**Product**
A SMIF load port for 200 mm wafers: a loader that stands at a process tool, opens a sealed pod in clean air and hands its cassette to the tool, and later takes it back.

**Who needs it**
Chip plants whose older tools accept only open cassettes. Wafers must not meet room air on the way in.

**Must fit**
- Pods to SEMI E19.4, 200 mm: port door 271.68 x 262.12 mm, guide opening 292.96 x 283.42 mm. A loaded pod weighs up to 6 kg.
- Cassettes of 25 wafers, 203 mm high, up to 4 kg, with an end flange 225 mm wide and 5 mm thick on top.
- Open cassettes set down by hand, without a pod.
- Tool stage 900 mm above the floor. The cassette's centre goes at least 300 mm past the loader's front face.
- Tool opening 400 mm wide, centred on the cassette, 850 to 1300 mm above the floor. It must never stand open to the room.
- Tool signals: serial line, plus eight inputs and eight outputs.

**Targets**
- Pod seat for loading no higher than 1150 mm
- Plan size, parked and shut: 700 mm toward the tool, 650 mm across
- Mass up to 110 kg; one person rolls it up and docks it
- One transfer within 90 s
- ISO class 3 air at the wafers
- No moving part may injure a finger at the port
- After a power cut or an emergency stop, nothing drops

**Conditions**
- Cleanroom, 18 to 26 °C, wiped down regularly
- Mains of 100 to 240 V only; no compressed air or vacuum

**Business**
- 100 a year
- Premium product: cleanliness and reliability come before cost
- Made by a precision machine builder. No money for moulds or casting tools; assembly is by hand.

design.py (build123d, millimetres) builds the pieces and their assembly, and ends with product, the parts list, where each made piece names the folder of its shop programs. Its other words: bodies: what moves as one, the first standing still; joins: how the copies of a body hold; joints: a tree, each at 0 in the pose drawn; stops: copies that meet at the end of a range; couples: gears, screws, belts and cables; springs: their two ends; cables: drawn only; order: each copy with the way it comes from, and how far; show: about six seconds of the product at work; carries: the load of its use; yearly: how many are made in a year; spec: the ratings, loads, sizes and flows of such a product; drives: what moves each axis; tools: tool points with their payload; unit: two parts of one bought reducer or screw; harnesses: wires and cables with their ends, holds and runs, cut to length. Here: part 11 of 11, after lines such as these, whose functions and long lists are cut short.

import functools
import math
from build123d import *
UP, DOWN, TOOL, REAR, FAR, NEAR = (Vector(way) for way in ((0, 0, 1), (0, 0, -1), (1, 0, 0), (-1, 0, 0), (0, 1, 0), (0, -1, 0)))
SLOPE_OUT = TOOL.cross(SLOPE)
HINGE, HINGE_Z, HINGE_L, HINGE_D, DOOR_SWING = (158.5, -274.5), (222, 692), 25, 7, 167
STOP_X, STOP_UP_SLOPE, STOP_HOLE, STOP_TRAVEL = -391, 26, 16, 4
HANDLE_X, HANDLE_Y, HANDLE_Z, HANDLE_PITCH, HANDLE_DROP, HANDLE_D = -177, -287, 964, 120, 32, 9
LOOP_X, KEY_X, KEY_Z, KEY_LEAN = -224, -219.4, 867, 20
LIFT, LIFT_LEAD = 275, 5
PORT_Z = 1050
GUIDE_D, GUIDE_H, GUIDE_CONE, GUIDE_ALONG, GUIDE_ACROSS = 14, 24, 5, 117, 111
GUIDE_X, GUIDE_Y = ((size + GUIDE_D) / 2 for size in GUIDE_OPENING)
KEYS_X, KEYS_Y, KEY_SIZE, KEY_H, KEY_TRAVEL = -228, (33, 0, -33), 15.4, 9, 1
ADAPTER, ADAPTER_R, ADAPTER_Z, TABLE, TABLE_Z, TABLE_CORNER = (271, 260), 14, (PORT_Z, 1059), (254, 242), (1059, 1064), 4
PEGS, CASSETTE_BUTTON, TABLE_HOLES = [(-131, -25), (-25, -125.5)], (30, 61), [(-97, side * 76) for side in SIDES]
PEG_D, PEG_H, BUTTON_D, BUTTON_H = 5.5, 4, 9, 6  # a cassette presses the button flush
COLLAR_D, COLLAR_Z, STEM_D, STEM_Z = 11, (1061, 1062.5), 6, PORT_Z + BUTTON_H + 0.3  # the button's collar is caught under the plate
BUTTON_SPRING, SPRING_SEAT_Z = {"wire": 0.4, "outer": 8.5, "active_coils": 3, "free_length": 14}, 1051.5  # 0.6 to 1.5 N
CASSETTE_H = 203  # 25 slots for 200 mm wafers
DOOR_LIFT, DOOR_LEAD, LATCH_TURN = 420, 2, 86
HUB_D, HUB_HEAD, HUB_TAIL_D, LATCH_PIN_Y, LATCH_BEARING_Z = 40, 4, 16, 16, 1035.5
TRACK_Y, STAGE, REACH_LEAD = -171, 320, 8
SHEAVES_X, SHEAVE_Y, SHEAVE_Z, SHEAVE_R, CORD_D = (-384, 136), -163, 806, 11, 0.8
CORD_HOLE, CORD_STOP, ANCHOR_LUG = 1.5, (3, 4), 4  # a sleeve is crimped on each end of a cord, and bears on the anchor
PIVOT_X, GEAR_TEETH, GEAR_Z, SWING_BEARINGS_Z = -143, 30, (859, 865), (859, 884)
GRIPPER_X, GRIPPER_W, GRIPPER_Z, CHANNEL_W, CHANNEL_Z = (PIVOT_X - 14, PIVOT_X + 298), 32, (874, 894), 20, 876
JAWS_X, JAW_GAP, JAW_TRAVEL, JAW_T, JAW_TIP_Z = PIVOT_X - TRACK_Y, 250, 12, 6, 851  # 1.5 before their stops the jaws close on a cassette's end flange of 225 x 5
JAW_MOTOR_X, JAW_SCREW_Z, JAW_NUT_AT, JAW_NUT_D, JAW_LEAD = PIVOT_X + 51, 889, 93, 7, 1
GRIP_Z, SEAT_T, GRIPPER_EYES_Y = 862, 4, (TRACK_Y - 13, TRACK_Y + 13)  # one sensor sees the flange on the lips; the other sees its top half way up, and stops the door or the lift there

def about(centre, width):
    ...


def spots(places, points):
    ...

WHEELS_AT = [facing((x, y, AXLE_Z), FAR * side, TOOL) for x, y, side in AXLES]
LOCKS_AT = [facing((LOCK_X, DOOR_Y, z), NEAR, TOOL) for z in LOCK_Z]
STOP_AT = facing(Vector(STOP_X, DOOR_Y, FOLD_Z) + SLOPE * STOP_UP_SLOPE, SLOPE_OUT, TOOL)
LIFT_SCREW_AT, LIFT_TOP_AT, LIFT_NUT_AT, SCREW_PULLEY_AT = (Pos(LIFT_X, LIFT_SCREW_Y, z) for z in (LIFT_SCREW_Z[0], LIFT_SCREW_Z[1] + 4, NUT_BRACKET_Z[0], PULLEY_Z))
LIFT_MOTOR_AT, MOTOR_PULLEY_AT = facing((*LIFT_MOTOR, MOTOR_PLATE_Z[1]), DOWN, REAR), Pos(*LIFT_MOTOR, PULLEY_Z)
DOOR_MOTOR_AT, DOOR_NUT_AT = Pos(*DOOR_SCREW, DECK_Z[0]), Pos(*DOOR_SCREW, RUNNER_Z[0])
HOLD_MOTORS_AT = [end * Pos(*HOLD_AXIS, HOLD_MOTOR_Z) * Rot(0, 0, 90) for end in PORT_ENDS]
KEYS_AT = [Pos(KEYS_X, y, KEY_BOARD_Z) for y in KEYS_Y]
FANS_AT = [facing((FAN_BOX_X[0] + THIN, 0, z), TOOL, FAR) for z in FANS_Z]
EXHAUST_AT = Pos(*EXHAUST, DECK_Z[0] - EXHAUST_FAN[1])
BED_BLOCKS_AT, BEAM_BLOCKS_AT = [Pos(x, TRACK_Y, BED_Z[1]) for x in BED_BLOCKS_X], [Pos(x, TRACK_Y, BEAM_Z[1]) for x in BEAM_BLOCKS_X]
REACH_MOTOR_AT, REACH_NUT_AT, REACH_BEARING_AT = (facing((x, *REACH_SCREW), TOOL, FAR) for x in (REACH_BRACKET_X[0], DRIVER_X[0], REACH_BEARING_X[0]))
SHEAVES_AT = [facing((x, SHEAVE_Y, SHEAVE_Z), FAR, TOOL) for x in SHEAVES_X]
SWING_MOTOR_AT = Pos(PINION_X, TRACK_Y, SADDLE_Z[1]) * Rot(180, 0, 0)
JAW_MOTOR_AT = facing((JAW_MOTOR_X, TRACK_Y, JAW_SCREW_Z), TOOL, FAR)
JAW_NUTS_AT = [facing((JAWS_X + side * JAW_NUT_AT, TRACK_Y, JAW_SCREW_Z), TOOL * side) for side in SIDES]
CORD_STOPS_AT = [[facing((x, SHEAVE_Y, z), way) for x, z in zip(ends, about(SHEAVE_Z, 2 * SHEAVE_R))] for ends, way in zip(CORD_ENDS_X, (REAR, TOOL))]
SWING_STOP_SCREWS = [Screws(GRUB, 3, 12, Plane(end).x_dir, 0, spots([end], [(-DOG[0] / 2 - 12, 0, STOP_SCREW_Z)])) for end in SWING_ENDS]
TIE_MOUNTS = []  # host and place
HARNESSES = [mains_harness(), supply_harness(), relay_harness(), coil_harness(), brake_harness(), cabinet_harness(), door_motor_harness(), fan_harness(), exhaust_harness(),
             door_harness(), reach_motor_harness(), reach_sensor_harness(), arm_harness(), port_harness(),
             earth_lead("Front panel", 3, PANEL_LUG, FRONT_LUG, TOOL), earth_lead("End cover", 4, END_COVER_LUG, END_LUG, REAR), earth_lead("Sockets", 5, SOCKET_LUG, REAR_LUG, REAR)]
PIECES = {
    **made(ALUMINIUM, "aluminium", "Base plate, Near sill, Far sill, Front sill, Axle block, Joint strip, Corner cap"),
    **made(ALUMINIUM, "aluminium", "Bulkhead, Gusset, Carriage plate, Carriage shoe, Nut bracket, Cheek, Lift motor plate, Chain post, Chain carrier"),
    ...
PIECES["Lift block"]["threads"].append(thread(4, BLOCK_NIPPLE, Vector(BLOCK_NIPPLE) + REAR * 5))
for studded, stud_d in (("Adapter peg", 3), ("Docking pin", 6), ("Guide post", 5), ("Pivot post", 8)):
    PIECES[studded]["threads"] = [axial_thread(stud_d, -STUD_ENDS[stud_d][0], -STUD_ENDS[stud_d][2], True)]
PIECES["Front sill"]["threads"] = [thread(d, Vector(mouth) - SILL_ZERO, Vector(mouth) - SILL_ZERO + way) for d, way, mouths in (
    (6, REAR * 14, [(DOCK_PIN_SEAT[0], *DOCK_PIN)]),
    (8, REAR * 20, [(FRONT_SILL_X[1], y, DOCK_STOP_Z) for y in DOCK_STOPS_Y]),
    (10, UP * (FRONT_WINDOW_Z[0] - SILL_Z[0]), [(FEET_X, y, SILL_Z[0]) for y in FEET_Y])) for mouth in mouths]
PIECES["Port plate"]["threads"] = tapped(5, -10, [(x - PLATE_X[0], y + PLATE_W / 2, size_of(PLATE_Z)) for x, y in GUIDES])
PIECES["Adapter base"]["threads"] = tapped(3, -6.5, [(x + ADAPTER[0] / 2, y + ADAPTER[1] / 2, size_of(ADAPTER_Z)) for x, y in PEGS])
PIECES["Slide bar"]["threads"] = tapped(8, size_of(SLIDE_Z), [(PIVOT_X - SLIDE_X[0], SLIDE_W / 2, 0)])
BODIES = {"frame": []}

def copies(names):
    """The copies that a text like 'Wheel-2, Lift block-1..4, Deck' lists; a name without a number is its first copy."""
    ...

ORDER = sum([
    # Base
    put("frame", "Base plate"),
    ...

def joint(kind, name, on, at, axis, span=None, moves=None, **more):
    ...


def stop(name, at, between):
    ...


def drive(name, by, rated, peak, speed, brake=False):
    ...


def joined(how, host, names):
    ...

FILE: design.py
def cord(stops, sheave_x, way):
    """From its stop on a fixed anchor round a sheave of the beam to its stop in the slide's anchor: the slide goes twice as far as the beam."""
    (low, high), (start, end) = about(SHEAVE_Z, 2 * SHEAVE_R), spots(stops, [(0, 0, CORD_STOP[1])])
    out, back = list(way), list(-way)
    return {"d": CORD_D, "finish": "stainless steel", "through": [
        ["chamber", list(start), out], ["beam", [sheave_x, SHEAVE_Y, low], out],
        ["beam", [sheave_x + way.X * SHEAVE_R, SHEAVE_Y, SHEAVE_Z], list(UP)],
        ["beam", [sheave_x, SHEAVE_Y, high], back], ["slide", list(end), back]]}


product = {
    "name": "SMIF load port for 200 mm wafers",
    "yearly": 100,
    "pieces": PIECES,
    "bodies": BODIES,
    "joins": [  # pressed pins, rings and gears also take retaining compound
        *joined("weld", "Hinge post", "Hinge pin-1..2"), *joined("weld", "Service door", "Hinge socket-1..2, Magnet tab, Earth stud"),  # TIG
        *joined("weld", "Rear cover", "Earth stud-2"), *joined("weld", "Front panel", "Earth stud-3, Panel lug, Panel tab"),
        *joined("weld", "End cover", "Cover hook, Earth stud-4"), *joined("weld", "Socket panel", "Earth stud-5"), *joined("glue", "Front panel", "Guide strip-1..2"),
        *joined("press", "Upright tube", "Tube plug"),  # it grips by ribs
        *joined("snap", "Handle block", "Hole plug"), *joined("glue", "Handle block", "Round level"),
        *joined("press", "Handle lug-1", "Handle pin-1"), *joined("press", "Handle lug-2", "Handle pin-2"), *joined("linked", "Key", "Key loop"),
        *joined("press", "Lift screw", "Support bearing inner"), *joined("glue", "Bulkhead", "Door buffer-1..2"),
        *joined("press", "Base plate", "Dowel-1"), *joined("press", "Bulkhead", "Dowel-1..2"),
        *joined("press", "Cheek-1", "Dowel-3"), *joined("press", "Cheek-2", "Dowel-4"), *joined("press", "Deck", "Dowel-3..4, Post dowel-1..2"),
        *joined("press", "Far post", "Post dowel-1, Post dowel-3"), *joined("press", "Near post", "Post dowel-2, Post dowel-4"), *joined("press", "Port plate", "Post dowel-3..4"),
        *joined("clamp", "DIN rail", "Rail end clip-1..2"),
        *joined("glue", "Hood wall", "Hood top"), *joined("glue", "Antenna seat", "Port plate, Tag antenna"),
        *joined("glue", "Port cover", "Reader cover"), *joined("press", "Port plate", "Release plug"), *joined("solder", "Keypad board", "Key switch-1..3"),
        *joined("press", "Door screw", "Screw bearing inner-1"),  # a push fit that lets the end float
        *joined("glue", "Reach screw", "Screw bearing inner-2"),  # medium-strength retaining compound; it cures once the block is screwed to the spine
        *joined("press", "Port plate", "Screw bearing outer-1"), *joined("press", "Reach bearing block", "Screw bearing outer-2"),
        *joined("press", "Port door", "Registration pin-1..3, Latch bearing outer"), *joined("press", "Latch hub", "Latch bearing inner, Latch pin-1..2"),
        *joined("rests", "Port door", "Adapter base"), *joined("glue", "Adapter plate", "Corner pad-1..4"), *joined("glue", "Guard", "Guard front, Guard top"),
        *joined("press", "Beam", "Stop pin-1..2"), *joined("press", "Gripper body", "Swing dog, Wire guide"), *joined("press", "Worm motor-2", "Motor cap"),
        *joined("press", "Swing hub", "Swing bearing outer-1..2, Gripper body"), *joined("press", "Worm motor shaft-2", "Swing pinion"),
        *joined("press", "Jaw-1", "Jaw nut-1"), *joined("press", "Jaw-2", "Jaw nut-2"),
        *joined("press", "Slide bar", "Target pin, Saddle dowel-1..2"), *joined("press", "Motor saddle", "Saddle dowel-2"),
        *joined("glue", "Near side bar", "Reflector-1..3"), *joined("glue", "Wall strip-1", "Reflector-4"), *joined("glue", "Wall strip-2", "Reflector-5"),
        *joined("press", "Back plate", "Cable bush-1..2"), *joined("press", "Arm spine", "Cable bush-3..4"),  # all bushes grip by barbed legs
        *joined("press", "Fan box", "Cable bush-5"), *joined("press", "Base plate", "Cable bush-6"), *joined("press", "Bay wall", "Cable bush-7"), *joined("press", "Pivot post", "Pivot bush"),
        *joined("glue", "Back plate", "Ribbon clip-1, Wire duct"), *joined("glue", "Door carriage-2", "Ribbon clip-2"),
        *[[f"Tie mount-{k}", host, "glue"] for k, (host, _) in enumerate(TIE_MOUNTS, 1)],
    ],
    "joints": [
        joint("slide", "lift", "frame", LIFT_NUT_AT.position, UP, (0, LIFT), "chamber"),
        joint("hinge", "lift screw", "frame", LIFT_SCREW_AT.position, UP),
        joint("hinge", "lift motor", "frame", LIFT_MOTOR_AT.position, UP),
        joint("slide", "port door", "chamber", DOOR_NUT_AT.position, UP, (-DOOR_LIFT, 0)),
        joint("hinge", "door screw", "chamber", DOOR_MOTOR_AT.position, UP),
        joint("hinge", "pod latch", "port door", (0, 0, LATCH_BEARING_Z), UP, (0, LATCH_TURN)),
        joint("slide", "cassette button", "port door", (*CASSETTE_BUTTON, TABLE_Z[1]), DOWN, (0, BUTTON_H)),
        joint("slide", "guard", "chamber", (GUIDE_ALONG, GUIDE_Y, PORT_Z), UP, (0, 40), comes_out=True),  # while the hold-down blades are open
        *[joint("hinge", f"hold down {k}", "chamber", place.position, DOWN, (0, 90)) for k, place in enumerate(HOLD_MOTORS_AT, 1)],
        joint("slide", "reach", "chamber", BED_BLOCKS_AT[1].position, TOOL, (0, STAGE), "beam"),
        joint("hinge", "reach screw", "chamber", REACH_MOTOR_AT.position, TOOL),
        joint("slide", "slide", "beam", BEAM_BLOCKS_AT[1].position, TOOL, (0, STAGE)),
        *[joint("hinge", f"sheave {k}", "beam", place.position, FAR) for k, place in enumerate(SHEAVES_AT, 1)],  # the cords turn them
        joint("hinge", "swing", "slide", (PIVOT_X, TRACK_Y, GEAR_Z[0]), UP, (0, 90), "gripper"),
        joint("hinge", "swing pinion", "slide", SWING_MOTOR_AT.position, UP),
        joint("slide", "grip", "gripper", JAW_NUTS_AT[0].position, REAR, (0, JAW_TRAVEL), "outer jaw"),
        joint("slide", "inner jaw", "gripper", JAW_NUTS_AT[1].position, TOOL, (0, JAW_TRAVEL)),
        joint("hinge", "jaw screw", "gripper", JAW_MOTOR_AT.position, TOOL),
        *[joint("hinge", f"fan {k}", "chamber", place.position, TOOL) for k, place in enumerate(FANS_AT, 1)],
        joint("hinge", "exhaust fan", "chamber", EXHAUST_AT.position, DOWN),
        *[joint("slide", f"key {k}", "chamber", place.position, DOWN, (0, KEY_TRAVEL)) for k, place in enumerate(KEYS_AT, 1)],
        *[joint("hinge", f"wheel {k}", "frame", place.position, FAR) for k, place in enumerate(WHEELS_AT, 1)],
        joint("hinge", "handle", "frame", (HANDLE_X, HANDLE_Y, HANDLE_Z), REAR, (0, 90), holds_by="hand"),
        joint("hinge", "cabinet key", "handle", (LOOP_X, HANDLE_Y, HANDLE_Z - HANDLE_DROP), TOOL, slack=True),
        joint("hinge", "service door", "frame", (*HINGE, HINGE_Z[0]), UP, (0, DOOR_SWING), after={"lock 1": 90, "lock 2": 90, "handle": 90}, lifts_off=True),
        *[joint("hinge", f"lock {k}", "service door", place.position, FAR, (0, 90)) for k, place in enumerate(LOCKS_AT, 1)],
        joint("slide", "stop button", "service door", STOP_AT.position, -SLOPE_OUT, (0, STOP_TRAVEL)),
    ],
    "stops": [
        stop("lift", 0, "Nut bracket, Lift buffer-1"), stop("lift", LIFT, "Nut bracket, Lift buffer-2"),
        stop("port door", 0, "Door carriage-2, Port plate"), stop("port door", -DOOR_LIFT, "Far door arm, Slot block-1"),
        stop("cassette button", 0, "Cassette button, Adapter plate"), stop("cassette button", BUTTON_H, "Cassette button, Adapter base"),
        *[stop("pod latch", at, "Latch pin-1, Port door") for at in (0, LATCH_TURN)],
        *[stop(f"hold down {k}", at, f"Hold down blade-{k}, Hold down block-{k}") for k in (1, 2) for at in (0, 90)],
        stop("reach", 0, "Beam foot, Arm rear plate"), stop("reach", STAGE, "Beam foot, Arm front plate"),
        stop("slide", 0, "Beam block-1, Stop pin-1"), stop("slide", STAGE, "Beam block-2, Stop pin-2"),
        *[stop(name, at, f"Jaw-{k}, Gripper body") for k, name in enumerate(("grip", "inner jaw"), 1) for at in (0, JAW_TRAVEL)],
        *[stop("swing", at, f"Swing dog, {screw.copies[0]}") for at, screw in zip((0, 90), SWING_STOP_SCREWS)],
        stop("guard", 0, "Guard bar, Port cover"), stop("handle", 90, "Handle bail, Handle lug-1"),
    ],

    "couples": [
        {"follows": "lift screw", "drive": "lift", "ratio": -360 / LIFT_LEAD, "between": copies("Lift screw, Lift nut"), "unit": True},
        {"follows": "lift motor", "drive": "lift screw", "between": copies("Motor pulley, Screw pulley"), "belt": "Lift belt-1"},
        {"follows": "door screw", "drive": "port door", "ratio": -360 / DOOR_LEAD, "between": copies("Door screw, Door nut"), "unit": True},
        {"follows": "reach screw", "drive": "reach", "ratio": -360 / REACH_LEAD, "between": copies("Reach screw, Reach nut"), "unit": True},
        {"follows": "slide", "drive": "reach", "ratio": 1, "cable": True},
        {"follows": "swing pinion", "drive": "swing", "ratio": -1, "between": copies("Swing pinion, Swing hub")},
        {"follows": "jaw screw", "drive": "grip", "ratio": 360 / JAW_LEAD, "between": copies("Jaw screw, Jaw nut-1"), "unit": True},
        {"follows": "inner jaw", "drive": "jaw screw", "ratio": JAW_LEAD / 360, "between": copies("Jaw nut-2, Jaw screw"), "left": True, "unit": True},
    ],
    "springs": [{"copy": "Button spring-1", "from": ["port door", [*CASSETTE_BUTTON, SPRING_SEAT_Z]], "to": ["cassette button", [*CASSETTE_BUTTON, COLLAR_Z[0]]]}],
    "drives": [  # only the lift has a brake, on its screw; in the others that hold, the screw or the worm locks itself
        drive("lift", "Lift motor, Lift motor shaft", 850, 1750, 57, True),  # 0.45 N m at 1140 rpm, 24:40, lead 5, 90 %
        drive("port door", "Door motor, Door screw", 170, 260, 40, True),  # 0.18 N m at 1200 rpm, lead 2, 30 %
        drive("reach", "Reach motor, Reach screw", 25, 40, 80),  # 0.06 N m at 600 rpm, lead 8, 55 %
        drive("swing", "Worm gearbox-2, Worm motor shaft-2", 0.9, 1.8, 60, True),
        drive("grip", "Jaw motor, Jaw motor shaft", 14, 50, 3.3, True),  # 0.015 N m at 200 rpm for two jaws, lead 1, 30 %
        drive("pod latch", "Worm gearbox-1, Worm motor shaft-1", 1, 2, 60, True),
        *[drive(f"hold down {k}", f"Hold down motor-{k}, Hold down shaft-{k}", 0.06, 0.2, 180) for k in (1, 2)],
        *[drive(f"fan {k}", f"Fan-{k}, Fan rotor-{k}", 0.016, 0.03, 30000) for k in (1, 2)],
        drive("exhaust fan", "Exhaust fan, Exhaust fan rotor", 0.002, 0.004, 30000),
    ],
    "tools": [
        {"on": "Gripper body-1", "at": [JAWS_X, TRACK_Y, GRIPPER_Z[0]], "payload_kg": 4},
        {"on": "Port door-1", "at": [0, 0, PORT_Z], "payload_kg": 6},
    ],
    # Mains: 100 to 240 V, 2.5 A from the inlet through the breaker to the supply (Mains, Supply).
    # Earth: a wire each from the earth terminals to supply, base, rear cover, chamber and service door, and from the base to front panel, end cover and socket panel.
    # +24V: 8.8 A from the supply to the safety relay (Relay) and the logic, sensors and fans. VMOT: the same through the contactor, for all drives.
    # Terminals 1 and 2 are bridged for +24V, 3 and 4 for 0 V. Each board makes 3.3 and 5 V, the chamber board also 12 V, 1 A.
    # Controller board (Cabinet): lift 2.8 A peak with encoder and fused brake 0.38 A, two lift sensors, the tool's sockets; supply and CAN bus through the drag chain.
    # Chamber board: door 1.7 A with encoder (Door motor); latch 24 V 0.3 A and five sensors (Port door); two fans 0.52 A each (Fans) and the exhaust fan 0.1 A;
    # reach 1 A with encoder, swing 24 V 0.3 A, jaws 12 V 0.2 A with encoder and five sensors (Arm); hold-downs 12 V 0.2 A each with encoders,
    # keypad, shell and guard sensors, wafer beam, four edge beams in series and tag antenna (Port).
    # Safety (Cabinet): stop button and door interlock lie in series in both channels of the relay. One of its contacts drops the contactor, and the other
    # opens the brake's own lead. It starts again only on a pulse from the third key, through the controller and the contactor's break contact.
    "harnesses": [harness.entry for harness in HARNESSES],
    "cables": [cord(CORD_STOPS_AT[0], SHEAVES_X[1], TOOL), cord(CORD_STOPS_AT[1], SHEAVES_X[0], REAR)],
    "order": ORDER,
    "show": [
        {"move": {"cassette button": BUTTON_H, "key 1": KEY_TRAVEL}, "seconds": 0.2},
        {"move": {"key 1": 0, "hold down 1": 90, "hold down 2": 90, "pod latch": LATCH_TURN}, "seconds": 0.3},
        {"move": {"port door": -DOOR_LIFT, "lift": LIFT}, "seconds": 1.8},
        {"move": {"swing": 90}, "seconds": 0.9},
        {"move": {"reach": -PIVOT_X / 2}, "seconds": 0.5},
        {"move": {"port door": GRIP_Z - CASSETTE_H - TABLE_Z[1]}, "seconds": 0.2},
        {"move": {"grip": JAW_TRAVEL}, "seconds": 0.3},
        {"move": {"port door": -DOOR_LIFT, "cassette button": 0}, "seconds": 0.2},
        {"move": {"reach": STAGE, "fan 1": 3600, "fan 2": 3600, "exhaust fan": 3600}, "seconds": 1.4},
        {"move": {"lift": LIFT - 38}, "seconds": 0.4},
        {"move": {"grip": 0}, "seconds": 0.3},
    ],
    "carries": [{"on": ["Port door-1"], "newtons": 60}, {"on": ["Jaw tip-1", "Jaw tip-2"], "newtons": 40}],
    "spec": {
        "size": [633, 546, 1380],
        "grams": 85000,
        "wafer": 200, "volts": 230, "watts": 200, "range_c": [18, 26],
        "mates": [["Port door-1", "SMIF port 200", [0, 0, PORT_Z], list(UP)]],
    },
}
